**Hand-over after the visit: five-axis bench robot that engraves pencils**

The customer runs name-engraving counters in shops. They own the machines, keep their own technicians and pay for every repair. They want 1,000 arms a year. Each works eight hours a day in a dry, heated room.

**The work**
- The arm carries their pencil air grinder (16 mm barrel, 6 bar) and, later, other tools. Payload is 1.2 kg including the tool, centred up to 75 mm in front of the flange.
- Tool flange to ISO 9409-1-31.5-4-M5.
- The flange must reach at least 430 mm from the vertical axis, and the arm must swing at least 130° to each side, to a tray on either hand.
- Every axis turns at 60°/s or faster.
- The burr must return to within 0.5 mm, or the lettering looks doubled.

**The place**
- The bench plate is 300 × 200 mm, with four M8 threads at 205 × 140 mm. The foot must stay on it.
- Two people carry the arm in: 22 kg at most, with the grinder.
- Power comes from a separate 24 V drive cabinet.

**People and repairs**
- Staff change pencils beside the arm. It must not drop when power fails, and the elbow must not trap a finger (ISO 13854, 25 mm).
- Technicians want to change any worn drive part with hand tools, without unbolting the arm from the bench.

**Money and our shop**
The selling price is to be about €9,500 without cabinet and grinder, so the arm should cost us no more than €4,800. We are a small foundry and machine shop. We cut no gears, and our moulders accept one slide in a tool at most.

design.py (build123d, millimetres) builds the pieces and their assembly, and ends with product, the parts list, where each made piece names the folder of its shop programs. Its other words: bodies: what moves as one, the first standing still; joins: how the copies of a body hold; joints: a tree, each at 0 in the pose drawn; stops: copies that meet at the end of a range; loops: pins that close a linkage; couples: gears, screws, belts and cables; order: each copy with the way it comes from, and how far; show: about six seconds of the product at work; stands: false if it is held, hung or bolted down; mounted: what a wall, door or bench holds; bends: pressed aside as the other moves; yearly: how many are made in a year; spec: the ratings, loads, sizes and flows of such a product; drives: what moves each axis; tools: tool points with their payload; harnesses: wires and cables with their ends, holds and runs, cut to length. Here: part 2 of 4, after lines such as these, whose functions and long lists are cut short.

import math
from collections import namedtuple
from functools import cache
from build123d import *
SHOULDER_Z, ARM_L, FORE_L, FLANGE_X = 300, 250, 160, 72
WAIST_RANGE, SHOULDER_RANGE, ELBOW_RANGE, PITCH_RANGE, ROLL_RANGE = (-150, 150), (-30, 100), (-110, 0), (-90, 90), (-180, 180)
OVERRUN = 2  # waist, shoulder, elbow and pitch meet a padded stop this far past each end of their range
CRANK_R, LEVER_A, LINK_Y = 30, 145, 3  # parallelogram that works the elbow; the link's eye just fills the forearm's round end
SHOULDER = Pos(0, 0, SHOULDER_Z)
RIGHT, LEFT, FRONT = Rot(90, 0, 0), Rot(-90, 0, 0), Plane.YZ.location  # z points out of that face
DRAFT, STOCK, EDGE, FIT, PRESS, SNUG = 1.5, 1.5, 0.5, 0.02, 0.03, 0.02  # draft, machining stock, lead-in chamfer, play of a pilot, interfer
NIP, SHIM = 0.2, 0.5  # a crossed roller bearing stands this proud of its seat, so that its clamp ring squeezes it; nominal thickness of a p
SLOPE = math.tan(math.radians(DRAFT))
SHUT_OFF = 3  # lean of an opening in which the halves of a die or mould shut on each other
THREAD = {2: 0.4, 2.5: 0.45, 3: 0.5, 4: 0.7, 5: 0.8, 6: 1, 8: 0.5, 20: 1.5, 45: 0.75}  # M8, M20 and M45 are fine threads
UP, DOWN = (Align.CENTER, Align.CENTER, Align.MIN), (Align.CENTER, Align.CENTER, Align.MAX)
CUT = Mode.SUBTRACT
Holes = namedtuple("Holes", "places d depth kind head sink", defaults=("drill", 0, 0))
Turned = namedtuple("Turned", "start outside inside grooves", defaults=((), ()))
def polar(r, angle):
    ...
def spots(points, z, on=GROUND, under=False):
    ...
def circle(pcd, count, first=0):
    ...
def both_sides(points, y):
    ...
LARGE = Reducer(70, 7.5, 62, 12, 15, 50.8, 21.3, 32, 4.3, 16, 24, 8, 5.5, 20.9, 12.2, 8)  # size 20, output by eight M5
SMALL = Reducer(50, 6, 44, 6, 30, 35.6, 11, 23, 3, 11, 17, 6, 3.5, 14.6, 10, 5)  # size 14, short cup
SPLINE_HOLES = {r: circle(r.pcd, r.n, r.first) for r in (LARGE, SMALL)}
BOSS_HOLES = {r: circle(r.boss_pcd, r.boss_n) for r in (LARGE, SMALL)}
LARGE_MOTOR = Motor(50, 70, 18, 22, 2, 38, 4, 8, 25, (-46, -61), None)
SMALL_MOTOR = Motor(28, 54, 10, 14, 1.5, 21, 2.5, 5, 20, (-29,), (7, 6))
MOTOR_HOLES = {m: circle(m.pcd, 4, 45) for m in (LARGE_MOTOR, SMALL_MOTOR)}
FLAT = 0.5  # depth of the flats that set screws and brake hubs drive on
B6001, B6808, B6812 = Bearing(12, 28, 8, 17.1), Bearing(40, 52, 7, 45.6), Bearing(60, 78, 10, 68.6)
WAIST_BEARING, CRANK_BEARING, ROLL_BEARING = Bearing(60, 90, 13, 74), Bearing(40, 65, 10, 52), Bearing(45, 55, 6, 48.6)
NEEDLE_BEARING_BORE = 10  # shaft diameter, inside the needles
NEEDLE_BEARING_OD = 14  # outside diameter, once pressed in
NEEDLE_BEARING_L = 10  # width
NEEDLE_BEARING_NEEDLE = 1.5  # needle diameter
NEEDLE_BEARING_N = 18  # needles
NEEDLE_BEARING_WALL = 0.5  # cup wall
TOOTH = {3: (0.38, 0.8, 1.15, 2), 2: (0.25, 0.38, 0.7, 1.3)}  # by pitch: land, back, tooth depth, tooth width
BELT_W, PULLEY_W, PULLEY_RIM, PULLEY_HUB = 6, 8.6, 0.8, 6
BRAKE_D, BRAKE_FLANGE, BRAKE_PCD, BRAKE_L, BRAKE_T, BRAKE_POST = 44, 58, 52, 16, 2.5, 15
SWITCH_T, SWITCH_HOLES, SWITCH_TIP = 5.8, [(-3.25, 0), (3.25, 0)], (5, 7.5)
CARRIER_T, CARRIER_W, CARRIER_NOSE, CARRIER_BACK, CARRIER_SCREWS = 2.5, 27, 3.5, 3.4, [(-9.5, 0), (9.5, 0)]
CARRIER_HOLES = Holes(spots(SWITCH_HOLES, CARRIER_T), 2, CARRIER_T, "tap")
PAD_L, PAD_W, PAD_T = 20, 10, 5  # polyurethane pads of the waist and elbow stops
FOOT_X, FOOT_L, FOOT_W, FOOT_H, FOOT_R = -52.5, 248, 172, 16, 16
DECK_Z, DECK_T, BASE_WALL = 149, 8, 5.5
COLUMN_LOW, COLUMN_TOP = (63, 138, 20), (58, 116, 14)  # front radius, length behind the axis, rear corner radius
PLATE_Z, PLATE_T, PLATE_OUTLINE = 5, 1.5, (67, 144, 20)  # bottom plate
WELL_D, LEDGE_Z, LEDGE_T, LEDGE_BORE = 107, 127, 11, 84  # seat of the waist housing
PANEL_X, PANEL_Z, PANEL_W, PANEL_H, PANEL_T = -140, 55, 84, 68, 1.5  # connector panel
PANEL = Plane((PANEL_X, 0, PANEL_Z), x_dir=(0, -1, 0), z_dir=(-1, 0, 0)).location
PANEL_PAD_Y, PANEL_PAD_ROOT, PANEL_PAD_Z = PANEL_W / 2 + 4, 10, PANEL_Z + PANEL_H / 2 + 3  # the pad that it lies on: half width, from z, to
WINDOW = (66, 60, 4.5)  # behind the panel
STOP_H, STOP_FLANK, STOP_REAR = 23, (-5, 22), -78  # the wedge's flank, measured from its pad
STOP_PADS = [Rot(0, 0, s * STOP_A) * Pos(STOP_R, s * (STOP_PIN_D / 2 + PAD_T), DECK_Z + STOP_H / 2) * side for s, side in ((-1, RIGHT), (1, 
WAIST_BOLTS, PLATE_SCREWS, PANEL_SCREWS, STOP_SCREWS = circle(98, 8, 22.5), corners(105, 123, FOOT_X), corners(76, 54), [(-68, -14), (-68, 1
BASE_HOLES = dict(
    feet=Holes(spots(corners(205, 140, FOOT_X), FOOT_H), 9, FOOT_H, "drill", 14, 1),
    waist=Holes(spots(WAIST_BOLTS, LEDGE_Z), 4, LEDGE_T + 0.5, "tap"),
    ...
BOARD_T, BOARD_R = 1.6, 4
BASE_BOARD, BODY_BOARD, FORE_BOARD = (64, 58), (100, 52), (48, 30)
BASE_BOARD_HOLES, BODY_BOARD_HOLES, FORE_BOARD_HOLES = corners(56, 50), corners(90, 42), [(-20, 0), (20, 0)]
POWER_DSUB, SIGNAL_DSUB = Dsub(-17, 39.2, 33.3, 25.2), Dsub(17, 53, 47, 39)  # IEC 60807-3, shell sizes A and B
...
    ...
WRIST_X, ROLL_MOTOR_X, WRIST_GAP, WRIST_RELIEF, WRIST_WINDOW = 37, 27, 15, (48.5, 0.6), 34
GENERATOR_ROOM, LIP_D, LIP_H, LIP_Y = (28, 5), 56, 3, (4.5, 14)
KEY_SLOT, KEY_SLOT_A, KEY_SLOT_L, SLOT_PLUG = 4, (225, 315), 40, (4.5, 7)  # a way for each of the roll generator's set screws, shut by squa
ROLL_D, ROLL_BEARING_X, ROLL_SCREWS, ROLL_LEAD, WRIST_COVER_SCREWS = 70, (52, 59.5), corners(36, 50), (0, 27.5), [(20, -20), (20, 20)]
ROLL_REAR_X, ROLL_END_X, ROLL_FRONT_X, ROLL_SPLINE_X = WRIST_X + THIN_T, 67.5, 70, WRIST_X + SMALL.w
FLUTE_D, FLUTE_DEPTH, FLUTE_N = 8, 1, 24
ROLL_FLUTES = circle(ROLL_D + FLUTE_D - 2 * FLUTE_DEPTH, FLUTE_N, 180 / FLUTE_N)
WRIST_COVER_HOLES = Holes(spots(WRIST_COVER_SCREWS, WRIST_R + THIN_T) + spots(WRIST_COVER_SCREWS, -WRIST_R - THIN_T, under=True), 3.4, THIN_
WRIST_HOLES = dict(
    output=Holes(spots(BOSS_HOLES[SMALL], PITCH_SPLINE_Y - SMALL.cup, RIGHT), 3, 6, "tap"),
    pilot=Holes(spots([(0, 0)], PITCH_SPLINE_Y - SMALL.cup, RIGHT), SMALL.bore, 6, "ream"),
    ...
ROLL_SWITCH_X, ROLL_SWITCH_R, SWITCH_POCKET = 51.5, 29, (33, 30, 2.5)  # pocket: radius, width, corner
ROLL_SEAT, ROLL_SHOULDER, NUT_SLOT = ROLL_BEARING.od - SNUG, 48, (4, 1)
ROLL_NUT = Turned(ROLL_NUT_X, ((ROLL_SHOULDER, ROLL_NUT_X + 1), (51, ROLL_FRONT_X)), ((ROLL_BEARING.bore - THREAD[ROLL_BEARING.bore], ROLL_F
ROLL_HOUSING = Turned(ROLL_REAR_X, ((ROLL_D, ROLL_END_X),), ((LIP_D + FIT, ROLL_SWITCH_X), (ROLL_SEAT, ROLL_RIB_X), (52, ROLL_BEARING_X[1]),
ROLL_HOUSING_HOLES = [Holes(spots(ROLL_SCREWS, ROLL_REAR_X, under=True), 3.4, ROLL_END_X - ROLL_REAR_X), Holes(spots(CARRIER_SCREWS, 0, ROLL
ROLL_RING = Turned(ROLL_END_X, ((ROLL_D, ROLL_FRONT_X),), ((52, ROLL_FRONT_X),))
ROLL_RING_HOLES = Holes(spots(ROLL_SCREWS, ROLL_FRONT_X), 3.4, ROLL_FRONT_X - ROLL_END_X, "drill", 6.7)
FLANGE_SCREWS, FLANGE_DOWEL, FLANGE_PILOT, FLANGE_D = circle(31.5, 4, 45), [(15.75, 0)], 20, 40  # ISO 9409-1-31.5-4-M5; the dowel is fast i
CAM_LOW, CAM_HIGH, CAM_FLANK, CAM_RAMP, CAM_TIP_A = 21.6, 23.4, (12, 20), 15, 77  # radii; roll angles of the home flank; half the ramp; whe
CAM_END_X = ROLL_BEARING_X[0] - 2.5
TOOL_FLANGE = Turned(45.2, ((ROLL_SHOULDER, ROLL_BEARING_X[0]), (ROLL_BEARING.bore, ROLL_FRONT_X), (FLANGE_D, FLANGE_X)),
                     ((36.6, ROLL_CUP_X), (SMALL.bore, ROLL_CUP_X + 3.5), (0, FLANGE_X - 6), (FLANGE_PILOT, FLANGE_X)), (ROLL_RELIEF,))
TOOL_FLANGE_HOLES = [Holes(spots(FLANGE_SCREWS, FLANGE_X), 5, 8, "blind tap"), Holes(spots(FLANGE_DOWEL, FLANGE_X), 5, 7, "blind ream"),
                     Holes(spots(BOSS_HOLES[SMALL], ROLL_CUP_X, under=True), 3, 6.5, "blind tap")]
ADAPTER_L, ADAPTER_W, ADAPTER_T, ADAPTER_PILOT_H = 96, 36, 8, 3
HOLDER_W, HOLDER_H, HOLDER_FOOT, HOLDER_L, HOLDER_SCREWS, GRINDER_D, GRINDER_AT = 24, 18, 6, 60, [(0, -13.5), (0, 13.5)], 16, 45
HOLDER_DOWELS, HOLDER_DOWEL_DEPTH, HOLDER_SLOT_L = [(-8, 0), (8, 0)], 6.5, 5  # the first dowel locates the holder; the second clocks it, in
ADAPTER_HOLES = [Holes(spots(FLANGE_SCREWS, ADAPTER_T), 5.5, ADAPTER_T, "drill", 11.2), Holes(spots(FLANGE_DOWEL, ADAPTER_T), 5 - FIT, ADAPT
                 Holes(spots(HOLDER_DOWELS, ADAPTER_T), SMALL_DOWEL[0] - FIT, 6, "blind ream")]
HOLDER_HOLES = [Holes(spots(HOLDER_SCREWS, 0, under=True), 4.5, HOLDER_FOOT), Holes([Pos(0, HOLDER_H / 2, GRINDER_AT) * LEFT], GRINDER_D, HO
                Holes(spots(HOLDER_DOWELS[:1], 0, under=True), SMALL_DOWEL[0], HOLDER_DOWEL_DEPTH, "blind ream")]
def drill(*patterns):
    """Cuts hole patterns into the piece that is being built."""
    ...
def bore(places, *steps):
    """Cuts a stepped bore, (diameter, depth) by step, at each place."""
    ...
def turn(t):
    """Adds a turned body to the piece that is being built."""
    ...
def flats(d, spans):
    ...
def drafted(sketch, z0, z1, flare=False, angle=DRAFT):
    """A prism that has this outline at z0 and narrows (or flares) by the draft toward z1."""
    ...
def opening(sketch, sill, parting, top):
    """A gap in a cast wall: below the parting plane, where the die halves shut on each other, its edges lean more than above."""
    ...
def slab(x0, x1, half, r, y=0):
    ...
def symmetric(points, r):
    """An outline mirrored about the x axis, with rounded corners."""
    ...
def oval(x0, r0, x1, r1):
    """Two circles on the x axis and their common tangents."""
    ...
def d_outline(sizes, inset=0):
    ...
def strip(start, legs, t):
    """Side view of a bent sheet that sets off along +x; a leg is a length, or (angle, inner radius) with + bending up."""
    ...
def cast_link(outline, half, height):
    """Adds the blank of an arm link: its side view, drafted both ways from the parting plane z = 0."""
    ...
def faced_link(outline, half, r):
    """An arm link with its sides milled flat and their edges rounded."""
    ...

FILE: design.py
# ================================================================ castings
def base_room():
    """What the lower die half forms inside the base."""
    at = lambda z: Pos(0, 0, z) * d_outline([a + (b - a) * (z - FOOT_H) / (DECK_Z - FOOT_H) for a, b in zip(COLUMN_LOW, COLUMN_TOP)], BASE_WALL)
    with BuildPart() as room:
        loft([at(0), at(DECK_Z - DECK_T)], ruled=True)
        fillet(room.edges().group_by(Axis.Z)[-1], 2)
        with Locations((0, 0, LEDGE_Z - LEDGE_T)):
            Cone(COLUMN_TOP[0] + 1, COLUMN_TOP[0] + 3, 30, align=UP, mode=CUT)
        add(drafted(slab(-40, 80, 80, 5), LEDGE_Z - LEDGE_T, DECK_Z, flare=True), mode=CUT)  # the well meets the side walls squarely
        add(drafted(slab(PANEL_X + 4, -100, WINDOW[0] / 2 + 3, 4), 0, PANEL_Z + WINDOW[1] / 2 + 1))
        add(drafted(d_outline(PLATE_OUTLINE, -1), PLATE_Z, -2 * STOCK, flare=True))
    return room.part


@cache
def base_casting():
    with BuildPart() as base:
        add(drafted(slab(FOOT_X - FOOT_L / 2, FOOT_X + FOOT_L / 2, FOOT_W / 2, FOOT_R), -STOCK, FOOT_H))
        fillet(base.edges().group_by(Axis.Z)[-1], 3.5)
        loft([Pos(0, 0, FOOT_H) * d_outline(COLUMN_LOW), Pos(0, 0, DECK_Z) * d_outline(COLUMN_TOP)], ruled=True)
        fillet(base.edges().group_by(Axis.Z)[-1], 3)
        fillet(base.faces().filter_by(Axis.Z).sort_by(Axis.Z)[1].inner_wires()[0].edges(), 4)
        add(drafted(slab(PANEL_X - 3.5, -110, PANEL_PAD_Y, 3), PANEL_PAD_ROOT, PANEL_PAD_Z))  # pad for the connector panel
        add(base_room(), mode=CUT)
        with Locations((0, 0, LEDGE_Z + STOCK)):
            Cone(WELL_D / 2 - STOCK - 1, WELL_D / 2 - STOCK, DECK_Z - LEDGE_Z, align=UP, mode=CUT)
            Cone(LEDGE_BORE / 2 - STOCK - 0.6, LEDGE_BORE / 2 - STOCK, LEDGE_T + 2 * STOCK, align=DOWN, mode=CUT)
    return base.part


def make_base():
    with BuildPart() as base:
        add(base_casting())
        split(bisect_by=Plane.XY)
        bore([Pos(0, 0, DECK_Z)], (WELL_D, DECK_Z - LEDGE_Z), (LEDGE_BORE, DECK_Z - LEDGE_Z + LEDGE_T + 1))
        with Locations(PANEL * Pos(0, -PANEL_H / 2 - 1, 0)):
            Box(PANEL_W + 40, PANEL_H + 10, 10, align=(Align.CENTER, Align.MIN, Align.MIN), mode=CUT)
        with BuildSketch(Plane(PANEL)):
            RectangleRounded(*WINDOW)
        extrude(amount=-8, mode=CUT)
        drill(*BASE_HOLES.values())
    return base.part


def bowl_radius(z):
    return BOWL_LOW + (BOWL_TOP - BOWL_LOW) * (z - BODY_Z) / (SHELF_Z - BODY_Z)


def body_gap():
    """The room between the cheeks, in which the upper arm swings."""
    top = SHOULDER_Z + CHEEK_R + 5
    with BuildPart() as gap:
        with Locations((0, 0, FLOOR_Z)):
            Cone(bowl_radius(FLOOR_Z) - BOWL_WALL, bowl_radius(top) - BOWL_WALL, top - FLOOR_Z, align=UP)
            Box(120, 200, top - FLOOR_Z, align=(Align.MIN, Align.CENTER, Align.MIN))
        add(drafted(slab(-120, 100, GAP_Y, 6), FLOOR_Z - 1, top + 1, flare=True), mode=Mode.INTERSECT)
        fillet(gap.edges().group_by(Axis.Z)[0], 3)
    return gap.part


def body_mouth():
    return opening(symmetric(BODY_MOUTH, 2), FLOOR_Z, SHELF_Z, SHOULDER_Z + CHEEK_R)


def body_cheeks():
    with BuildSketch() as plan:
        Circle(BOWL_TOP)
        Rectangle(2 * BOWL_TOP + 2, 2 * BODY_Y, mode=Mode.INTERSECT)
    with BuildPart() as cheeks:
        with BuildSketch(Plane.XZ):
            with BuildLine():
                x, z = polar(CHEEK_R, 2)
                Polyline((-x, SHOULDER_Z + z), (-BODY_FRONT, SHELF_Z), (BODY_FRONT, SHELF_Z), (x, SHOULDER_Z + z))
                ThreePointArc((x, SHOULDER_Z + z), (0, SHOULDER_Z + CHEEK_R), (-x, SHOULDER_Z + z))
            make_face()
        extrude(amount=BODY_Y + 1, both=True)
        add(drafted(plan.sketch, SHELF_Z, SHOULDER_Z + CHEEK_R + 1), mode=Mode.INTERSECT)
    return cheeks.part


def body_bowl():
    with BuildPart() as bowl:
        with Locations((0, 0, BODY_Z)):
            Cone(BOWL_LOW, BOWL_TOP, SHELF_Z - BODY_Z, align=UP)
        add(drafted(slab(-100, BODY_FRONT, BODY_Y, 3), SHELF_Z, BODY_Z - 1), mode=Mode.INTERSECT)
        fillet(bowl.edges().group_by(Axis.Z)[0], 3)
    return bowl.part


@cache
def body_casting():
    with BuildPart() as body:
        add(body_bowl())
        with Locations((0, 0, BODY_Z - STOCK)):
            Cone(BODY_SEAT / 2, BODY_SEAT / 2 + 1, STOCK, align=UP)  # stock on the seat for the waist hub
        add(body_cheeks())
        add(drafted(symmetric(TAIL_PLAN, 5), SHELF_Z, TAIL_WALL_Z))
        for room in (symmetric(TAIL_ROOM, 5), slab(*BOARD_WINDOW, 3)):
            add(drafted(room, SHELF_Z + SHELF_T, TAIL_WALL_Z + 1, flare=True), mode=CUT)
        add(drafted(slab(MOTOR_X - 27, MOTOR_X + 27, 100, 3), SHELF_Z + SHELF_T, TAIL_WALL_Z + 1, flare=True), mode=CUT)  # motor saddles
        add(drafted(slab(-162, -150, 100, 3), SHOULDER_Z, TAIL_WALL_Z + 1, flare=True), mode=CUT)  # way for the brake leads
        add(drafted(slab(LUG_X + 5, -168, 6, 2), SHELF_Z, SHELF_Z + SHELF_T))
        loft([Pos(0, 0, SHELF_Z + h) * slab(LUG_X + h * SLOPE, LUG_X + LUG_L - h * SLOPE, 8 - h * SLOPE, 4.5 - h * SLOPE) for h in (0, LUG_H)], ruled=True)  # lug for the motor cover
        with Locations(*BODY_HOLES["covers"].places):
            Cone(7.5, 6, 7, align=DOWN)  # pads for the shoulder covers
        add(body_gap(), mode=CUT)
        add(body_mouth(), mode=CUT)
    return body.part


def make_body():
    with BuildPart() as body:
        add(body_casting())
        split(bisect_by=Plane.XY.offset(BODY_Z))
        bore(both_sides([(0, SHOULDER_Z)], CHEEK_Y), (HOUSING_FLANGE + 2, 0), (HOUSING_D, 14))
        with Locations(*both_sides([(MOTOR_X, SHOULDER_Z)], MOTOR_Y)):
            Box(110, 80, 5, align=UP, mode=CUT)
        bore([Pos(0, 0, FLOOR_Z)], (HUB_PILOT, FLOOR_Z - BODY_Z))
        drill(*BODY_HOLES.values())
    return body.part


def arm_outline():
    with BuildSketch() as side:
        add(oval(0, ARM_R, ARM_L, EAR_R))
        Circle(DRUM_R)
        fillet(side.vertices().filter_by_position(Axis.X, 0, DRUM_R), ARM_BLEND)
    return side.sketch


def arm_rooms(way):
    """The pockets that the upper (1) or lower (-1) die half forms in the upper arm."""
    out = way * (DRUM_R + 2)
    rooms = [drafted(slab(*room, 6), 0, out, flare=True) for room in (DRUM_ROOM, EAR_ROOM, EAR_RELIEF)]
    beam = drafted(slab(*BEAM_ROOM, 8), WEB_Z if way > 0 else WEB_Z - WEB_T, out, flare=True)
    rooms.append(beam.fillet(2, beam.edges().group_by(Axis.Z)[0 if way > 0 else -1]))
    if way > 0:
        rooms.append(opening(slab(DRUM_ROOM[1] - 10, EAR_RELIEF[0] + 10, (RIB_GAP[1] - RIB_GAP[0]) / 2, 3, sum(RIB_GAP) / 2), WEB_Z, 0, out))
    return rooms


def upper_arm_casting():
    with BuildPart() as arm:
        cast_link(arm_outline(), ARM_Y, DRUM_R)
        for room in arm_rooms(1) + arm_rooms(-1):
            add(room, mode=CUT)
    return arm.part


def stop_groove():
    with BuildSketch() as side:
        with BuildLine():
            middle = CenterArc((0, 0), GROOVE_R, GROOVE_ENDS[0], GROOVE_ENDS[1] - GROOVE_ENDS[0])
        SlotArc(middle.edge(), GROOVE_W)
    return side.sketch


def make_upper_arm():
    with BuildPart() as arm:
        add(faced_link(arm_outline(), ARM_Y, ARM_ROUND))
        for room in arm_rooms(1) + arm_rooms(-1):
            add(room, mode=CUT)
        bore(both_sides([(0, 0)], ARM_Y), (HUB_FLANGE, ARM_Y - HUB_Y), (HUB_D, 16))
        bore(both_sides([(ARM_L, 0)], ARM_Y), (ELBOW_CAP_D, ARM_Y - ELBOW_CAP_Y), (ELBOW_SLEEVE, 17))
        for side in (-1, 1):
            extrude(Pos(0, side * (ARM_Y - GROOVE_DEPTH), 0) * RIGHT * stop_groove(), amount=GROOVE_DEPTH + 1, dir=(0, side, 0), mode=CUT)
        drill(*ARM_HOLES.values())
    return arm.part


def fore_outline():
    return oval(0, FORE_R, FORE_L, CHEEK_END_R)


def fore_rooms(way):
    """The pockets that the upper (1) or lower (-1) die half forms in the forearm; they meet at the floor."""
    room = drafted(symmetric(FORE_ROOM, 4), FORE_FLOOR_Z, way * (FORE_R + 2), flare=True)
    return [room] if way > 0 else (room - drafted(slab(*FORE_FLOOR_X, FORE_Y + 10, 3), FORE_FLOOR_Z, -FORE_R - 4)).solids()


def forearm_casting():
    with BuildPart() as fore:
        cast_link(fore_outline(), FORE_Y, FORE_R)
        for room in [*fore_rooms(1), *fore_rooms(-1)]:
            add(room, mode=CUT)
    return fore.part


def make_forearm():
    with BuildPart() as fore:
        add(faced_link(fore_outline(), FORE_Y, FORE_ROUND))
        for room in [*fore_rooms(1), *fore_rooms(-1)]:
            add(room, mode=CUT)
        bore(both_sides([(0, 0)], FORE_Y), (B6001.od - FIT, B6001.w), (FORE_BORE, 12))
        bore(spots([(FORE_L, 0)], FORE_Y, RIGHT), (PITCH_HOUSING_D, 9))
        bore(spots([(FORE_L, 0)], FORE_Y, LEFT), (JOURNAL_D, 9))
        bore(spots([(PITCH_MOTOR_X, 0)], FORE_Y, RIGHT), (SMALL_MOTOR.d + MOTOR_TRAVEL, 9))
        drill(*FORE_HOLES.values())
    return fore.part


# ================================================================ moulded covers
def hood(inset):
    """The sweep of the tail about the waist axis, from the shoulder axis."""
    height = TAIL_TOP + 0.2 - TAIL_LOW - inset
    with BuildPart() as sweep:
        with Locations((0, 0, TAIL_LOW - 5)):
            Cone(TAIL_R - inset + 5 * SLOPE, TAIL_R - inset - height * SLOPE, height + 5, align=UP)
        fillet(sweep.edges().filter_by(GeomType.CIRCLE).sort_by(Axis.Z)[-1], 5 - inset)
        Box(2 * BOSS_R + 4, 2 * COVER_Y + 10, 2 * RING_R)  # the round bosses stand higher
    return sweep.part


def creases(form, rim):
    """The sharp edges of a cover's form, but for those of its rim at this y."""
    def sharp(edge):
        normals = [face.normal_at(edge @ 0.5) for face in form.faces() if edge in face.edges()]
        return len(normals) == 2 and normals[0].get_angle(normals[1]) > 10

    return form.edges().filter_by(lambda edge: abs((edge @ 0.5).Y - rim) > 0.1 and sharp(edge))


def shoulder_cover_form(side, inset):
    """Outside (inset 0) or inside of a shoulder cover; side is -1 on the right and 1 on the left."""
    place, rim = (RIGHT if side < 0 else LEFT), GAP_Y - bool(inset)
    less = inset - bool(inset) * SLOPE
    low = lambda x: (x, side * (x * math.tan(math.radians(TAIL_RISE)) - TAIL_LOW - less))
    tail = [(0, side * (less - TAIL_TOP)), (-TAIL_R - 10, side * (less - TAIL_TOP)), low(-TAIL_R - 10), low(0)]
    with BuildSketch() as nose:
        Circle(BOSS_R - less)
        Polygon(*tail[::-side], align=None)
        fillet(nose.vertices().filter_by_position(Axis.X, -BOSS_R, -1), 8 + less)
    with BuildPart() as ring:
        with Locations((0, 0, rim)):
            Cone(RING_R - less, RING_R - less - (RING_Y - inset - rim) * SLOPE, RING_Y - inset - rim, align=UP)
        fillet(ring.edges().filter_by(GeomType.CIRCLE).sort_by(Axis.Z)[-1], 4 - inset)
    with BuildPart() as form:
        add(place * drafted(nose.sketch, rim, COVER_Y - inset))
        fillet(form.faces().sort_by(Axis.Y)[0 if side < 0 else -1].edges(), 4 - inset)
        add(hood(inset), mode=Mode.INTERSECT)
        if inset:
            fillet(creases(form.part, side * rim), COVER_FILLET)  # inside the tail's end
        add(place * ring.part)
        fillet(creases(form.part, side * rim).filter_by_position(Axis.X, -RING_R, RING_R), COVER_FILLET + inset)  # where boss and tail rise from the ring
    return form.part


def shoulder_cover_holes(side):
    return Holes([SHOULDER.inverse() * p for p in COVER_SCREWS[side > 0]], 4.5, COVER_T + 0.3)


def cover_rib():
    """Inside the ring of a shoulder cover: it comes down on the body's cheek when a hand leans on the cover."""
    floor, rim = RING_Y - COVER_T + COVER_FILLET, GAP_Y + 3
    with BuildPart() as rib:
        for y, inner, width in ((floor, CHEEK_R + 0.2, RIB_T), (rim, CHEEK_R + 0.2 + (floor - rim) * SLOPE, RIB_T - 0.6)):
            with BuildSketch(Plane.XY.offset(y)):
                with Locations((inner, 0)):
                    Rectangle(RING_R - COVER_T - CHEEK_R - 0.5, width, align=(Align.MIN, Align.CENTER))
        loft()
    return rib.part


def shoulder_cover_notch(side):
    """The body passes here."""
    return (RIGHT if side < 0 else LEFT) * drafted(slab(-74, RING_R + 10, 30, 3, side * (30 - NOTCH_Z)), GAP_Y - 1, BODY_Y + 1.5, angle=SHUT_OFF)


@cache
def shoulder_cover_moulding(side):
    with BuildPart() as cover:
        add(shoulder_cover_form(side, 0))
        add(shoulder_cover_form(side, COVER_T), mode=CUT)
        for angle in RING_RIBS:
            add(Rot(0, -angle, 0) * (RIGHT if side < 0 else LEFT) * cover_rib())
        add(shoulder_cover_notch(side), mode=CUT)
    return cover.part


def shoulder_cover(side):
    with BuildPart() as cover:
        add(shoulder_cover_moulding(side))
        drill(shoulder_cover_holes(side))
    return cover.part


def make_right_shoulder_cover():
    return shoulder_cover(-1)


def make_left_shoulder_cover():
    return shoulder_cover(1)


MOTOR_COVER_LOW, MOTOR_COVER_SEAT = TAIL_LOW + 7, SHELF_Z + SHELF_T + MOTOR_COVER_POST - SHOULDER_Z
MOTOR_COVER_HOLES = Holes([SHOULDER.inverse() * REAR_SCREW], 3.4, COVER_T + 0.3)


def screw_well(x, seat, t, top, head, hole):
    """Adds a sunk seat for a screw's head to a moulded cover."""
    with Locations((x, 0, seat)):
        Cone(head / 2 + t - 0.5, head / 2 + t - 0.2, top - seat - t / 2, align=UP)
        Cone(hole / 2, hole / 2 + 0.05, t, align=UP, mode=CUT)
    with Locations((x, 0, seat + t)):
        Cone(head / 2, head / 2 + 0.2, top - seat - t, align=UP, mode=CUT)


def motor_cover_moulding():
    with BuildPart() as cover:
        add(hood(0))
        add(hood(COVER_T), mode=CUT)
        add(drafted(slab(-TAIL_R - 10, MOTOR_COVER_FRONT, GAP_Y - 0.2, 2.5), TAIL_TOP + 1, MOTOR_COVER_LOW), mode=Mode.INTERSECT)
        for y in MOTOR_RIBS:  # they come down on the motors when a hand leans on the cover
            add(drafted(slab(*MOTOR_RIB_X, RIB_T / 2, 0.6, y), TAIL_TOP - COVER_T + 0.5, MOTOR_RISE + LARGE_MOTOR.d / 2 + 0.5))
        screw_well(MOTOR_COVER_SCREW, MOTOR_COVER_SEAT, COVER_T, TAIL_TOP + 0.2, 10, 4.5)
    return cover.part


def make_motor_cover():
    with BuildPart() as cover:
        add(motor_cover_moulding())
        drill(MOTOR_COVER_HOLES)
    return cover.part


def side_cover_form(inset):
    less = inset - bool(inset) * SLOPE
    with BuildPart() as form:
        add(drafted(oval(-74, SIDE_COVER_R[0] - less, 0, SIDE_COVER_R[1] - less), FORE_Y - bool(inset), SIDE_COVER_Y - inset))
        fillet(form.edges().group_by(Axis.Z)[-1], 4 - inset)
    return form.part


def side_cover_vent(reach=6):
    """The notch in the rim, carried on so far outside the wall."""
    x, length, height = SIDE_COVER_VENT
    inner, outer = SIDE_COVER_R[1] - 3 * SIDE_COVER_T, SIDE_COVER_R[1] + reach
    return drafted(slab(x - length / 2, x + length / 2, (outer - inner) / 2, 1, (outer + inner) / 2), FORE_Y - 1, FORE_Y + height, angle=SHUT_OFF)


def make_side_cover():
    with BuildPart() as cover:
        add(side_cover_form(0))
        add(side_cover_form(SIDE_COVER_T), mode=CUT)
        for screw_x, _ in SIDE_COVER_SCREWS:
            screw_well(screw_x, SIDE_COVER_SEAT, SIDE_COVER_T, SIDE_COVER_Y, 6.2, 3.4)
        add(side_cover_vent(), mode=CUT)
    return cover.part


# ================================================================ sheet pieces
def arm_cover_legs(wrap):
    step, reach = 2 * SHEET_T, DRUM_R + ARM_BLEND + SHEET_T
    a = math.acos((ARM_R + ARM_BLEND + SHEET_T) / math.hypot(reach, step)) - math.atan(step / reach)
    return [wrap.length - reach * math.sin(a) - step * math.cos(a), (math.degrees(a), ARM_BLEND), step, (-math.degrees(a) - wrap.end, DRUM_R)]


def wrap_slot(y0, y1, angle, r):
    """Cuts a slot round a rolled end, from this angle past the top to its edge."""
    with Locations(Pos(0, (y0 + y1) / 2, 0) * Rot(0, angle, 0)):
        Box(2 * r, abs(y1 - y0), 4 * r, align=(Align.MIN, Align.CENTER, Align.CENTER), mode=CUT)


def arm_cover(wrap):
    with BuildPart() as cover:
        extrude(RIGHT * strip((-wrap.length, ARM_R), arm_cover_legs(wrap), SHEET_T), amount=ARM_COVER_W / 2, both=True)
        extrude(Rot(0, 0, 180) * RIGHT * strip((wrap.length, ARM_R), wrap.lip, SHEET_T), amount=ARM_COVER_LIP_W / 2, both=True)
        wrap_slot(*(wrap.side * y for y in ARM_COVER_SLOT), wrap.slot, DRUM_R)  # way for the harness
        drill(ARM_COVER_HOLES[wrap])
    return cover.part


def top_cover_tabs():
    with BuildSketch() as tabs:
        with Locations(*[(x - TAB_W / 2, y) for x, y in TAB_SCREWS]):
            RectangleRounded(2 * TAB_W, TAB_W, 3, align=(Align.MIN, Align.CENTER))
        with Locations(*TAB_SCREWS):
            Circle(TAB_HOLES.d / 2, mode=CUT)
    return tabs.sketch


def make_arm_top_cover():
    with BuildPart() as cover:
        add(arm_cover(TOP_WRAP))
        extrude(Pos(0, 0, ARM_R) * top_cover_tabs(), amount=SHEET_T, dir=(0, 0, 1))
    return cover.part


def make_arm_lower_cover():
    return arm_cover(LOW_WRAP)


FORE_LIP_LEGS = [FORE_Y - FORE_ROUND, (-90, FORE_ROUND), FORE_COVER_LIP - FORE_ROUND - THIN_T]
WRIST_COVER_LEGS = [WRIST_X - 0.5, (-180, WRIST_R), WRIST_X - 0.5]


def make_forearm_cover():
    with BuildPart() as cover:
        extrude(Pos(-FORE_COVER_L, 0, 0) * FRONT * strip((0, FORE_R), FORE_LIP_LEGS, THIN_T), amount=FORE_COVER_L, dir=(1, 0, 0))
        mirror(about=Plane.XZ)
        drill(FORE_COVER_HOLES, SEAM_HOLE)
    return cover.part


def guard_legs():
    """A tab under the forearm cover, a kink, the roll round the elbow, and a tail along the forearm's underside."""
    step, reach = 2 * SHEET_T, FORE_R - GUARD_KINK
    a = math.acos((reach - SHEET_T) / math.hypot(reach, step)) + math.atan(step / reach)
    return [GUARD_TAB[0] + reach * math.sin(a) - step * math.cos(a), (-math.degrees(a), GUARD_KINK), step, (math.degrees(a) - GUARD_END, FORE_R), GUARD_TAIL]


def make_elbow_guard():
    legs = guard_legs()
    with BuildPart() as guard:
        extrude(Rot(0, -legs[1][0], 0) * RIGHT * strip((0, FORE_R), legs[3:], SHEET_T), amount=GUARD_W / 2, both=True)
        extrude(RIGHT * strip((-GUARD_TAB[0], FORE_R - SHEET_T), legs[:3], SHEET_T), amount=GUARD_TAB[1] / 2, both=True)
        wrap_slot(*LINK_SLOT, FORE_R)
        wrap_slot(*HARNESS_SLOT, FORE_R)
        drill(GUARD_HOLES, GUARD_NUT_HOLE)
    return guard.part


def make_wrist_cover():
    with BuildPart() as cover:
        extrude(Rot(0, 0, 180) * RIGHT * strip((-WRIST_COVER_LEGS[0], WRIST_R), WRIST_COVER_LEGS, THIN_T), amount=WRIST_Y, both=True)
        drill(WRIST_COVER_HOLES)
    return cover.part


def make_bottom_plate():
    with BuildPart() as plate:
        extrude(d_outline(PLATE_OUTLINE), amount=PLATE_T, dir=(0, 0, 1))
        drill(Holes(spots(PLATE_SCREWS, PLATE_T), 4.5, PLATE_T))
    return plate.part


PANEL_POST_HOLES = Holes(spots(BASE_BOARD_HOLES, PANEL_T), PANEL_POST_D - FIT, PANEL_T, "ream")


def panel_outline():
    with BuildSketch() as plan:
        RectangleRounded(PANEL_W, PANEL_H, 3)
        for sub in (POWER_DSUB, SIGNAL_DSUB):
            with Locations((sub.x, 0)):
                RectangleRounded(DSUB_SHELL + 1.6, sub.shell + 1.2, 2.5, mode=CUT)
                with GridLocations(0, sub.screws, 1, 2):
                    Circle(1.6, mode=CUT)
        with Locations(*PANEL_SCREWS):
            Circle(1.7, mode=CUT)
    return plan.sketch


def make_connector_panel():
    with BuildPart() as panel:
        extrude(panel_outline(), amount=PANEL_T, dir=(0, 0, 1))
        drill(PANEL_POST_HOLES)
    return panel.part


def motor_plate(size, r, t, motor, slots, slot_w, hole):
    with BuildPart() as plate:
        with BuildSketch():
            RectangleRounded(*size, r)
            Circle(motor.pilot / 2 + 0.15, mode=CUT)
            with Locations(*MOTOR_HOLES[motor]):
                Circle(hole / 2, mode=CUT)
            with Locations(*slots):
                SlotCenterToCenter(MOTOR_TRAVEL, slot_w, mode=CUT)  # the belt is tightened here
        extrude(amount=t)
    return plate.part


def make_motor_plate():
    return motor_plate(MOTOR_PLATE, 4, MOTOR_PLATE_T, LARGE_MOTOR, MOTOR_SLOTS, 4.5, 4.5)


def make_pitch_motor_plate():
    return motor_plate(PITCH_PLATE, 13, PITCH_PLATE_T, SMALL_MOTOR, PITCH_SLOTS, 3.4, 2.7)


BRACKET_LEGS = [BRACKET_FOOT - 2 * BRACKET_T, (90, BRACKET_T), BRACKET_H - 2 * BRACKET_T]

def make_switch_bracket():
    with BuildPart() as bracket:
        extrude(FRONT * strip((-BRACKET_FOOT, 0), BRACKET_LEGS, BRACKET_T), amount=BRACKET_W / 2, both=True)
        drill(BRACKET_FOOT_HOLES)
        with BuildSketch(Plane(SWITCH_LYING), Plane(SWITCH_STANDING)):
            with Locations(*SWITCH_HOLES):
                SlotCenterToCenter(*BRACKET_SLOT, rotation=90)
        extrude(amount=-BRACKET_T, mode=CUT)
    return bracket.part


def make_switch_nut_plate():
    with BuildPart() as plate:
        with BuildSketch():
            RectangleRounded(*NUT_PLATE)
        extrude(amount=NUT_PLATE_T)
        drill(NUT_PLATE_HOLES)
    return plate.part


def carrier_outline():
    """Its back is curved to lie in the roll drum."""
    with BuildSketch() as plan:
        with Locations((0, CARRIER_NOSE)):
            Rectangle(CARRIER_W, CARRIER_W, align=(Align.CENTER, Align.MAX))
        with Locations((0, ROLL_SWITCH_R)):
            Circle(ROLL_SWITCH_R + CARRIER_BACK, mode=Mode.INTERSECT)
        fillet(plan.vertices(), 1)
        with Locations(*[(x, y - 2) for x, y in CARRIER_SCREWS]):
            SlotCenterToCenter(5, BRACKET_SLOT[1], rotation=90, mode=CUT)
    return plan.sketch


def make_switch_carrier():
    with BuildPart() as carrier:
        extrude(carrier_outline(), amount=CARRIER_T, dir=(0, 0, 1))
        drill(CARRIER_HOLES)
    return carrier.part


def make_journal_shim():
    with BuildPart() as shim:
        with BuildSketch():
            Circle(PITCH_FLANGE_R)
            Circle(JOURNAL_D / 2 + 0.5, mode=CUT)
            for x, y in JOURNAL_SCREWS:
                SlotCenterPoint((x / 2, y / 2), (x, y), PITCH_JOURNAL_HOLES[0].d, mode=CUT)
        extrude(amount=SHIM)
    return shim.part


def link_outline():
    with BuildSketch() as side:
        Rectangle(ARM_L, LINK_H, align=(Align.MIN, Align.CENTER))
        with Locations((0, 0), (ARM_L, 0)):
            Circle(LINK_EYE_R)
        fillet(side.vertices().filter_by_position(Axis.X, 1, ARM_L - 1), 20)
    return side.sketch


LINK_HOLES = Holes(spots([(0, 0), (ARM_L, 0)], LINK_T), NEEDLE_BEARING_OD - PRESS, LINK_T, "ream")


def make_elbow_link():
    with BuildPart() as link:
        extrude(link_outline(), amount=LINK_T, dir=(0, 0, 1))
        with BuildSketch(Plane.XY, Plane.XY.offset(LINK_T)):
            with Locations((ARM_L, 0)):
                Rectangle(NECK_L, 3 * LINK_EYE_R, align=(Align.MAX, Align.CENTER))
                Circle(LINK_EYE_R, mode=CUT)
        extrude(amount=(LINK_T - NECK_T) / 2, both=True, mode=CUT)
        drill(LINK_HOLES)
    return link.part


def crank_outline():
    """Each horn is drawn as it lies on its pad, with the elbow folded or stretched. The rim of the first passes the home switch."""
    folded, stretched = LEVER_A + ELBOW_RANGE[0] - OVERRUN, LEVER_A + ELBOW_RANGE[1] + OVERRUN
    top, low = WEB_Z + ANVIL_T + PAD_T, WEB_Z - PAD_T
    with BuildSketch() as side:
        Circle(CRANK_HUB_R)
        Polygon((0, top), (70, top), (25, 34), (-12, 14), align=None, rotation=-folded)
        Polygon((20, 0), (-15, -12), (12, -42), (70, -42), (70, low), (28, low), align=None, rotation=-stretched)
        Circle(HORN_R, mode=Mode.INTERSECT)
        fillet(side.vertices(), 2.5)
    return side.sketch


def anvil_outline():
    return slab(*ANVIL_X, (ANVIL_Y[1] - ANVIL_Y[0]) / 2, 1, sum(ANVIL_Y) / 2)


def make_elbow_stop():
    with BuildPart() as stop:
        extrude(anvil_outline(), amount=ANVIL_T, dir=(0, 0, 1))
        drill(*ANVIL_HOLES)
    return stop.part


def make_roll_back_plate():
    """Closes the roll gear's room where the drum is wider than the wrist housing; it is laid in liquid gasket."""
    with BuildPart() as plate:
        with BuildSketch() as lips:
            Circle(LIP_D / 2 + 0.15)
            Rectangle(2 * LIP_Y[1] + 0.4, ROLL_D, mode=Mode.INTERSECT)
        with BuildSketch() as plan:
            Circle(ROLL_D / 2)
            Circle(SMALL.od / 2 + 0.1, mode=CUT)
            add(lips.sketch, mode=CUT)
            with Locations(ROLL_LEAD):
                Circle(WRIST_HOLES["lead"].d / 2, mode=CUT)
            with Locations(*ROLL_SCREWS):
                Circle(ROLL_RING_HOLES.d / 2, mode=CUT)
        extrude(plan.sketch, amount=THIN_T)
    return plate.part


def make_crank():
    with BuildPart() as crank:
        extrude(crank_outline(), amount=CRANK_T, dir=(0, 0, 1))
        drill(*CRANK_HOLES)
    return crank.part


# ================================================================ turned pieces
def turned(profile, *holes):
    with BuildPart() as piece:
        turn(profile)
        drill(*holes)
    return piece.part


def make_waist_housing():
    return turned(WAIST_HOUSING, *WAIST_HOUSING_HOLES)


def make_waist_hub():
    return turned(WAIST_HUB, *WAIST_HUB_HOLES)


def make_outer_clamp_ring():
    return turned(OUTER_CLAMP, OUTER_CLAMP_HOLES)


def make_inner_clamp_ring():
    return turned(INNER_CLAMP, INNER_CLAMP_HOLES)


def make_waist_motor_flange():
    return turned(MOTOR_FLANGE, *MOTOR_FLANGE_HOLES)


def make_large_cup_clamp():
    return turned(LARGE_CLAMP, LARGE_CLAMP_HOLES)


def make_small_cup_clamp():
    return turned(SMALL_CLAMP, SMALL_CLAMP_HOLES)


def make_reducer_housing():
    return turned(REDUCER_HOUSING, *REDUCER_HOUSING_HOLES)


def make_reducer_cap():
    return turned(REDUCER_CAP, *REDUCER_CAP_HOLES)


def make_shoulder_hub():
    return turned(SHOULDER_HUB, HUB_HOLES, OUTPUT_HOLES)


def make_crank_hub():
    return turned(CRANK_HUB, *CRANK_HUB_HOLES)


def make_crank_clamp_ring():
    return turned(CRANK_CLAMP, CRANK_CLAMP_HOLES)


def make_crank_shaft():
    return turned(CRANK_SHAFT, *CRANK_SHAFT_HOLES)


def make_crank_pin():
    return turned(CRANK_PIN)


def make_link_pin():
    return turned(LINK_PIN)


def make_elbow_shaft():
    return turned(ELBOW_SHAFT, ELBOW_SHAFT_HOLES)


def make_elbow_cap():
    return turned(ELBOW_CAP, ELBOW_CAP_HOLES)


def make_pitch_cap():
    return turned(PITCH_CAP, *PITCH_CAP_HOLES)


def make_pitch_journal():
    return turned(PITCH_JOURNAL, *PITCH_JOURNAL_HOLES)


def make_roll_cover_ring():
    return turned(ROLL_RING, ROLL_RING_HOLES)


def roll_cam():
    point = lambda r, roll: polar(r, CAM_TIP_A - roll)
    foot, crest = point(CAM_LOW, CAM_FLANK[0]), point(CAM_HIGH, CAM_FLANK[1])
    brow, heel = point(CAM_HIGH, 180 - CAM_RAMP), point(CAM_LOW, 180 + CAM_RAMP)
    with BuildSketch() as cam:
        with BuildLine():
            Line(foot, crest)
            ThreePointArc(crest, point(CAM_HIGH, 90), brow)
            ThreePointArc(brow, point((CAM_LOW + CAM_HIGH) / 2, 180), heel)
            ThreePointArc(heel, point(CAM_LOW, 270), foot)
        make_face()
    return cam.sketch


def make_tool_flange():
    with BuildPart() as flange:
        turn(TOOL_FLANGE)
        with BuildSketch():
            Circle(ROLL_D / 2)
            add(roll_cam(), mode=CUT)
        extrude(amount=CAM_END_X, mode=CUT)
        drill(*TOOL_FLANGE_HOLES)
    return flange.part


def make_roll_nut():
    with BuildPart() as nut:
        turn(ROLL_NUT)
        Cylinder(ROLL_BEARING.bore / 2, FLANGE_X, align=UP, mode=CUT)
        with Locations(*[Pos(0, 0, ROLL_FRONT_X) * Rot(0, 0, a) for a in (0, 90)]):
            Box(ROLL_D, *NUT_SLOT, align=DOWN, mode=CUT)  # for a face spanner
    return nut.part


def make_input_shaft():
    with BuildPart() as shaft:
        turn(INPUT_SHAFT)
        flats(LARGE.shaft, INPUT_SHAFT_FLATS)
    return shaft.part


def make_pitch_shaft():
    with BuildPart() as shaft:
        turn(PITCH_SHAFT)
        flats(SMALL.shaft, PITCH_SHAFT_FLATS)
    return shaft.part


def pitch_flange_outline():
    with BuildSketch() as plan:
        Circle(PITCH_FLANGE_R)
        Rectangle(PITCH_LUG[0] + 2, PITCH_LUG[1], align=(Align.MAX, Align.CENTER))
        fillet(plan.vertices().filter_by_position(Axis.X, -PITCH_FLANGE_R, -1), 10)
    return plan.sketch


def make_pitch_housing():
    with BuildPart() as housing:
        turn(PITCH_HOUSING)
        extrude(pitch_flange_outline(), amount=PITCH_FLANGE_Y + 1, dir=(0, 0, 1), mode=Mode.INTERSECT)
        drill(*PITCH_HOUSING_HOLES)
    return housing.part


def switch_pocket():
    r, width, corner = SWITCH_POCKET
    with BuildSketch() as plan:
        with Locations((0, r / 2)):
            Rectangle(width, r, align=(Align.CENTER, Align.MIN))
        Circle(r, mode=Mode.INTERSECT)
        fillet(plan.vertices(), corner)
    return plan.sketch


def make_roll_housing():
    with BuildPart() as housing:
        turn(ROLL_HOUSING)
        extrude(switch_pocket(), amount=ROLL_SWITCH_X, dir=(0, 0, 1), mode=CUT)
        with Locations(*ROLL_FLUTES):
            Cylinder(FLUTE_D / 2, FLANGE_X, align=UP, mode=CUT)
        drill(*ROLL_HOUSING_HOLES)
    return housing.part


# ================================================================ milled pieces
def wrist_outline():
    with BuildSketch() as side:
        Circle(WRIST_R)
        Rectangle(WRIST_X, 2 * WRIST_R, align=(Align.MIN, Align.CENTER))
    return side.sketch


def wrist_lips():
    """Four arcs that centre the circular spline inside and the roll housing outside."""
    with BuildSketch() as lips:
        Circle(LIP_D / 2)
        Circle(SMALL.od / 2, mode=CUT)
        Rectangle(2 * LIP_Y[1], LIP_D + 2, mode=Mode.INTERSECT)
        Rectangle(2 * LIP_Y[0], LIP_D + 2, mode=CUT)
    return lips.sketch


def make_wrist_housing():
    with BuildPart() as housing:
        extrude(RIGHT * wrist_outline(), amount=WRIST_Y, both=True)
        with Locations((ROLL_MOTOR_X, 0, 0)):
            Box(2 * WRIST_R, 2 * WRIST_GAP, 2 * WRIST_R + 2, align=(Align.MAX, Align.CENTER, Align.CENTER), mode=CUT)
        bore(both_sides([(0, 0)], WRIST_Y), (B6808.od - PRESS, B6808.w), (WRIST_RELIEF[0], B6808.w + WRIST_RELIEF[1]))
        bore(spots([(0, 0)], WRIST_Y, LEFT), (WRIST_WINDOW, WRIST_Y))
        with Locations(RIGHT * Pos(0, 0, WRIST_GAP)):
            Cylinder(SMALL.boss / 2, PITCH_SPLINE_Y - SMALL.cup - WRIST_GAP, align=UP)
        extrude(Pos(WRIST_X, 0, 0) * FRONT * wrist_lips(), amount=LIP_H, dir=(1, 0, 0))
        bore(spots([(0, 0)], WRIST_X, FRONT), GENERATOR_ROOM)
        with Locations(*[FRONT * Pos(0, 0, WRIST_X) * Rot(0, 0, a) for a in KEY_SLOT_A]):
            Box(KEY_SLOT_L, KEY_SLOT, KEY_SLOT, align=(Align.MIN, Align.CENTER, Align.MAX), mode=CUT)
        drill(*WRIST_HOLES.values())
    return housing.part


STOP_BLOCK_HOLES = Holes(spots(STOP_SCREWS, STOP_H), 5.5, STOP_H, "drill", 10, 5.5)


def stop_outline():
    nose, heel = [tuple((STOP_PADS[1] * Pos(x, 0, 0)).position)[:2] for x in STOP_FLANK]
    return symmetric([nose, heel, (STOP_REAR, heel[1])], 1.5)


def make_stop_block():
    with BuildPart() as block:
        extrude(stop_outline(), amount=STOP_H, dir=(0, 0, 1))
        drill(STOP_BLOCK_HOLES)
    return block.part


def adapter_outline():
    return slab(-ADAPTER_L / 2, ADAPTER_L / 2, ADAPTER_W / 2, 2)


def make_tool_adapter():
    with BuildPart() as adapter:
        extrude(adapter_outline(), amount=ADAPTER_T, dir=(0, 0, 1))
        Cylinder((FLANGE_PILOT - FIT) / 2, ADAPTER_PILOT_H, align=DOWN)
        drill(*ADAPTER_HOLES)
    return adapter.part


def holder_outline():
    """Side view, x along the arm of the holder."""
    with BuildSketch() as side:
        Rectangle(HOLDER_FOOT, ADAPTER_W, align=(Align.MIN, Align.CENTER))
        Rectangle(HOLDER_L, HOLDER_H, align=(Align.MIN, Align.CENTER))
    return side.sketch


def holder_slot():
    with BuildSketch() as plan:
        with Locations(HOLDER_DOWELS[1]):
            SlotOverall(HOLDER_SLOT_L, SMALL_DOWEL[0] + FIT)
    return plan.sketch


def make_tool_holder():
    with BuildPart() as holder:
        extrude(Rot(0, -90, 0) * holder_outline(), amount=HOLDER_W / 2, both=True)
        extrude(holder_slot(), amount=HOLDER_DOWEL_DEPTH, dir=(0, 0, 1), mode=CUT)
        drill(*HOLDER_HOLES)
    return holder.part


# ================================================================ pieces cut from strip, cord and tube
def block(width, length, height):
    with BuildPart() as piece:
        Box(width, length, height, align=UP)
    return piece.part


def make_stop_pad():
    return block(PAD_W, PAD_L, PAD_T)


def make_pitch_pad():
    return block(PITCH_PAD_W, PITCH_PAD_L, PAD_T)


def make_slot_plug():
    return block(SLOT_PLUG[0], SLOT_PLUG[1], SLOT_PLUG[0])


def make_shoulder_buffer():
    with BuildPart() as buffer:
        Cylinder(GROOVE_W / 2, GROOVE_DEPTH, align=UP)
    return buffer.part


def make_pitch_buffer():
    with BuildPart() as sleeve:
        Cylinder(PITCH_SLEEVE_D / 2, PITCH_PAD_L)
        Hole(PITCH_PIN[0] / 2)
    return sleeve.part


# ================================================================ boards
def board(size, holes):
    with BuildPart() as pcb:
        with BuildSketch():
            RectangleRounded(*size, BOARD_R)
            with Locations(*holes):
                Circle(1.6, mode=CUT)
        extrude(amount=BOARD_T)
    return pcb.part


def make_base_board():
    return board(BASE_BOARD, BASE_BOARD_HOLES)


def make_body_board():
    return board(BODY_BOARD, BODY_BOARD_HOLES)


def make_forearm_board():
    return board(FORE_BOARD, FORE_BOARD_HOLES)


# ================================================================ bought pieces
FASTENERS = {  # set screws, and all screws of drives, bearings and switches, go in with medium thread-locking compound
    "Bottom plate screw": "ISO7380 M4x8", "Side screw": "ISO7380 M4x6", "Panel screw": "ISO7380 M3x6", "Board screw": "ISO7380 M3x6", "Plug screw": "ISO4762 M3x8",
    "Outer clamp screw": "ISO7380 M4x30", "Inner clamp screw": "ISO10642 M4x12", "Waist spline screw": "ISO4762 M3x25", "Large cup screw": "ISO4762 M5x16",
    "Waist motor screw": "ISO4762 M4x12", "Stop block screw": "ISO4762 M5x25", "Body bolt": "ISO4762 M6x30", "Switch screw": "ISO4762 M2x10",
    "Bracket screw": "ISO4762 M3x6", "Housing screw": "ISO4762 M4x14", "Cap screw": "ISO4762 M3x20", "Motor screw": "ISO7380 M4x8", "Motor plate screw": "ISO7380 M4x10",
    "Brake screw": "ISO4762 M3x8", "Hub screw": "ISO10642 M4x12", "Crank screw": "ISO4762 M5x10", "Elbow screw": "ISO10642 M4x16", "Arm cover screw": "ISO7380 M3x6",
    "Shoulder dog": "ISO4762 M3x6", "Shoulder cover screw": "ISO7380 M4x10", "Motor cover screw": "ISO7380 M4x8", "Rear screw": "ISO7380 M3x8", "Tie mount screw": "ISO10642 M3x6",
    "Pitch housing screw": "ISO4762 M4x12", "Journal screw": "ISO4762 M3x12", "Pitch cap screw": "ISO4762 M3x16", "Small cup screw": "ISO4762 M3x10",
    "Pitch motor screw": "ISO7380 M2.5x5", "Pitch plate screw": "ISO4762 M3x8", "Side cover screw": "ISO4762 M3x6", "Forearm cover screw": "ISO7380 M2.5x6",
    "Roll motor screw": "ISO4762 M2.5x8", "Roll spline screw": "ISO7380 M3x12", "Roll housing screw": "ISO10642 M3x40", "Wrist cover screw": "ISO7380 M3x6",
    "Adapter screw": "ISO10642 M5x14", "Holder screw": "ISO4762 M4x12", "Generator set screw": "ISO4026 M3x4", "Pulley set screw": "ISO4026 M3x3",
    "Crank clamp screw": "ISO10642 M3x10", "Elbow stop screw": "ISO4762 M5x12", "Carrier screw": "ISO4762 M2x8", "Guard screw": "ISO7380 M2.5x6", "Seam screw": "ISO7380 M3x6",
}  # the M5 screws of cups and crank are class 12.9, tightened to 8 kN on degreased faces
HEX_KEY = {2: 1.5, 2.5: 2, 3: 2.5, 4: 3, 5: 4, 6: 5}
CAP_HEAD, BUTTON_HEAD = {2: 3.8, 2.5: 4.5, 3: 5.5, 4: 7, 5: 8.5, 6: 10}, {2.5: 4.7, 3: 5.7, 4: 7.6}


@cache
def make_screw(name):
    norm, size = name.split(" M")
    d, length = map(float, size.split("x"))
    r, tip = d / 2, 0.12 * d
    if norm == "ISO4762":
        head, key = [(r, 0), (CAP_HEAD[d] / 2, 0), (CAP_HEAD[d] / 2, 0.9 * d), (CAP_HEAD[d] / 2 - 0.1 * d, d)], HEX_KEY[d]
    elif norm == "ISO7380":
        head, key = [(r, 0), (BUTTON_HEAD[d] / 2, 0), (BUTTON_HEAD[d] / 2, 0.1 * d), (0.38 * BUTTON_HEAD[d], 0.38 * d), (0.44 * d, 0.55 * d)], 0.62 * d
    elif norm == "ISO10642":
        head, key = [(r, -0.62 * d), (1.12 * d, 0)], 0.62 * d
    else:
        head, key = [(r, 0)], r
    with BuildPart() as screw:
        with BuildSketch(Plane.XZ):
            Polygon((0, -length), (r - tip, -length), (r, tip - length), *head, (0, head[-1][1]), align=None)
        revolve(axis=Axis.Z)
        with BuildSketch(Plane.XY.offset(head[-1][1])):
            RegularPolygon(key / 2, 6, major_radius=False)
        extrude(amount=-0.45 * d, mode=CUT)
    return screw.part


def screws(role, on, places, lift=0):
    return [on * p * Pos(0, 0, lift) * make_screw(FASTENERS[role]) for p in getattr(places, "places", places)]


def set_screws(role, on, shaft, z):
    """Two set screws at right angles, the first on the shaft's flat."""
    length = float(FASTENERS[role].split("x")[1])
    return screws(role, on * Pos(0, 0, z), [RIGHT * Pos(0, 0, -FLAT), FRONT], shaft / 2 + length)


def set_screw_holes(z, reach):
    with Locations(Pos(0, 0, z) * RIGHT, Pos(0, 0, z) * FRONT):
        Cylinder(1.5, reach, align=UP, mode=CUT)


def thread(d, start, end, male=False):
    return {"male": male, "d": d, "pitch": THREAD[d], "from": list(start), "to": list(end)}


def set_screw_threads(z, inner, outer):
    return [thread(3, (0, -inner, z), (0, -outer, z)), thread(3, (inner, 0, z), (outer, 0, z))]


@cache
def make_ring(inner, outer, w, edge=0.3):
    with BuildPart() as ring:
        with BuildSketch(Plane.XZ):
            with Locations((inner / 2, 0)):
                Rectangle((outer - inner) / 2, w, align=(Align.MIN, Align.MIN))
            chamfer(vertices(), min(edge, (outer - inner) / 8))
        revolve(axis=Axis.Z)
    return ring.part


def make_inner_ring(b):
    return make_ring(b.bore, b.land, b.w)


def make_outer_ring(b):
    return make_ring(b.land + 0.2, b.od, b.w)  # with the balls and the sunk seals as one ring


def make_spacer(b, outer, length):
    return make_ring(b.bore + 0.1, outer, length, 0.1)


def make_shim(inner, outer):
    return make_ring(inner + 0.1, outer - 0.1, SHIM, 0.05)


def make_needle_bearing_cup():
    with BuildPart() as cup:
        Cylinder(NEEDLE_BEARING_OD / 2, NEEDLE_BEARING_L)
        fillet(cup.edges().filter_by(GeomType.CIRCLE), 0.8 * NEEDLE_BEARING_WALL)  # drawn and rolled over
        Cylinder(NEEDLE_BEARING_OD / 2 - NEEDLE_BEARING_WALL, NEEDLE_BEARING_L - 2 * NEEDLE_BEARING_WALL, mode=Mode.SUBTRACT)
        Cylinder(NEEDLE_BEARING_BORE / 2 + 0.2 * NEEDLE_BEARING_NEEDLE, NEEDLE_BEARING_L, mode=Mode.SUBTRACT)  # the lips keep the cage in
    return Pos(0, 0, NEEDLE_BEARING_L / 2) * cup.part


def make_needle_bearing_needles():
    middle, room = (NEEDLE_BEARING_BORE + NEEDLE_BEARING_NEEDLE) / 2, NEEDLE_BEARING_L - 2 * NEEDLE_BEARING_WALL
    with BuildPart() as needles:
        Cylinder(middle + 0.25 * NEEDLE_BEARING_NEEDLE, room - 0.2)  # the cage
        Cylinder(middle - 0.2 * NEEDLE_BEARING_NEEDLE, room, mode=Mode.SUBTRACT)
        with PolarLocations(middle, NEEDLE_BEARING_N):
            Cylinder(NEEDLE_BEARING_NEEDLE / 2 - 0.01, room - 0.4 * NEEDLE_BEARING_NEEDLE - 0.6)
    return Pos(0, 0, NEEDLE_BEARING_L / 2) * needles.part


@cache
def make_circular_spline(r):
    with BuildPart() as spline:
        turn(Turned(0, ((r.od, r.w),), ((r.pd, r.w),)))
        drill(Holes(spots(SPLINE_HOLES[r], r.w), 3.5, r.w))
    return spline.part


@cache
def make_flexspline(r):
    out, low, boss, rim = r.pd / 2 - 0.1, -r.cup, r.boss / 2, r.w - 0.5
    with BuildPart() as cup:
        with BuildSketch(Plane.XZ):
            Polygon((r.bore / 2, low), (boss, low), (boss, low + 1), (out - 1.5, low + 1), (out - 0.3, low + 2.2), (out - 0.3, -0.6), (out, 0), (out, rim), (out - 0.9, rim),
                    (out - 0.9, low + 2.5), (out - 1.8, low + 1.6), (boss, low + 1.6), (boss, low + r.boss_h), (r.bore / 2 + 0.3, low + r.boss_h), (r.bore / 2, low + r.boss_h - 0.3), align=None)
        revolve(axis=Axis.Z)
        drill(Holes(spots(BOSS_HOLES[r], low + r.boss_h), r.boss_hole, r.boss_h))
    return cup.part


def hub_screw_z(r):
    return (r.w + r.hub_h) / 2

@cache
def make_wave_generator(r):
    with BuildPart() as plug:
        turn(Turned(0, ((r.pd - 2.2, r.w - 0.5), (r.hub, r.hub_h)), ((r.shaft, r.hub_h),)))
        with BuildSketch(Plane.XY.offset(r.w)):  # the gap between the races
            Circle(0.43 * r.pd)
            Circle(0.38 * r.pd, mode=CUT)
        extrude(amount=-2, mode=CUT)
        set_screw_holes(hub_screw_z(r), r.hub)
    return plug.part


@cache
def make_motor(m):
    neck = m.encoder - m.length
    with BuildPart() as motor:
        turn(Turned(-m.length, ((m.d - 3, neck), (m.d, neck + 12), (m.d - 1, -6), (m.d, 0), (m.pilot, m.pilot_h)), ((0, neck), (m.shaft + 0.1, m.pilot_h))))
        drill(Holes(spots(MOTOR_HOLES[m], 0), m.screw, 1.6 * m.screw))
    return motor.part


@cache
def make_motor_shaft(m):
    with BuildPart() as shaft:
        turn(Turned(m.encoder - m.length + 0.1, ((m.shaft, m.shaft_l),)))
        flats(m.shaft, [(m.shaft - 0.3, m.shaft_l)])
        if m.collar:
            turn(Turned(m.pilot_h + 0.5, (m.collar,)))
    return shaft.part


def pitch_radius(belt, teeth):
    return teeth * belt.pitch / math.tau


def pulley_screw_z(hub):
    return -hub / 2 if hub else PULLEY_W / 2


@cache
def make_pulley(belt, teeth, shaft, hub=0):
    land, _, depth, width = TOOTH[belt.pitch]
    r = pitch_radius(belt, teeth) - land
    with BuildPart() as pulley:
        with BuildSketch():
            Circle(r)
            with PolarLocations(r, teeth):
                Polygon((-depth - 0.1, 0.3 * width), (-depth - 0.1, -0.3 * width), (0.3, -0.62 * width), (0.3, 0.62 * width), align=None, mode=CUT)
        extrude(amount=PULLEY_W)
        with Locations((0, 0, 0), (0, 0, PULLEY_W - PULLEY_RIM)):
            Cylinder(r + 2, PULLEY_RIM, align=UP)
        if hub:
            Cylinder(r, hub, align=DOWN)
        Cylinder(shaft / 2, 4 * PULLEY_W, mode=CUT)
        set_screw_holes(pulley_screw_z(hub), r + 1)
    return pulley.part


def make_belt(belt):
    """Round the driven pulley at the origin and the motor's pulley on +x."""
    land, back, depth, width = TOOTH[belt.pitch]
    r1, r2 = pitch_radius(belt, belt.teeth), pitch_radius(belt, belt.motor_teeth)
    line, count = oval(0, r1 - land, belt.centres, r2 - land).wire(), belt.length // belt.pitch
    seats = [(line.position_at(k / count), line.tangent_at(k / count)) for k in range(count)]
    inward = lambda p, t: Vector(-t.Y, t.X) * math.copysign(1, Vector(-t.Y, t.X).dot(Vector(belt.centres / 2, 0) - p))
    with BuildPart() as loop:
        with BuildSketch(Plane.XY.offset((PULLEY_W - BELT_W) / 2)):
            add(oval(0, r1 + back, belt.centres, r2 + back))
            Polygon(*[p + t * u * width + inward(p, t) * h for p, t in seats for u, h in ((-0.5, 0), (-0.2, depth), (0.2, depth), (0.5, 0))], align=None, mode=CUT)
        extrude(amount=BELT_W)
    return loop.part


@cache
def make_brake():
    with BuildPart() as brake:
        turn(Turned(0, ((BRAKE_FLANGE, BRAKE_T), (BRAKE_D, BRAKE_L)), ((15, BRAKE_T), (37, BRAKE_T + 2.2), (15, BRAKE_L))))
        drill(Holes(spots(circle(BRAKE_PCD, 3), BRAKE_T), 3.4, BRAKE_T))
    return brake.part


@cache
def make_brake_disc():
    with BuildPart() as disc:
        turn(Turned(0, ((13, BRAKE_T + 0.1), (36, BRAKE_T + 2.1), (13, 8))))
        with BuildSketch():
            Circle(LARGE.shaft / 2)
            with Locations((0, FLAT - LARGE.shaft / 2)):
                Rectangle(LARGE.shaft, 1, align=(Align.CENTER, Align.MAX), mode=CUT)
        extrude(amount=8, mode=CUT)
    return disc.part


@cache
def make_o_ring():
    with BuildPart() as ring:
        Torus(27, 0.5)
    return ring.part


@cache
def make_e_clip(groove, outside, t):
    with BuildPart() as clip:
        with BuildSketch():
            Circle(outside / 2)
            Circle(groove / 2, mode=CUT)
            Rectangle(outside, 0.85 * groove, align=(Align.MIN, Align.CENTER), mode=CUT)
        extrude(amount=t)
    return clip.part


@cache
def make_dowel(d, length):
    return turned(Turned(0, ((d, length),)))


STANDOFFS = {"Brake post": (3, BRAKE_POST), "Motor cover post": (4, MOTOR_COVER_POST), "Board post": (3, FORE_BOARD_POST), "Long cover post": (3, SIDE_COVER_SEAT - FORE_Y),
             "Journal cover post": (3, SIDE_COVER_SEAT - JOURNAL_Y), "Short cover post": (3, SIDE_COVER_SEAT - PITCH_SPLINE_Y - PITCH_CAP_Z), "Tie post": (3, TIE_POST)}
STUD = 5


@cache
def make_standoff(d, length):
    with BuildPart() as post:
        with BuildSketch():
            RegularPolygon(CAP_HEAD[d] / 2, 6, major_radius=False)
        extrude(amount=length)
        Cylinder(d / 2, STUD, align=DOWN)
        drill(Holes([Pos(0, 0, length)], d, min(length - 0.5, 7)))
    return post.part


def posts(role, on, places):
    return [on * p * make_standoff(*STANDOFFS[role]) for p in places]


@cache
def make_limit_switch():
    with BuildPart() as switch:
        with BuildSketch():
            with Locations((0, 1.2)):
                Rectangle(12.8, 5.6)
            with Locations(*SWITCH_HOLES):
                Circle(1.05, mode=CUT)
        extrude(amount=SWITCH_T)
        with Locations((-1.5, 4, SWITCH_T / 2)):
            Box(1.2, 1.2, 2.9)  # plunger
    return switch.part
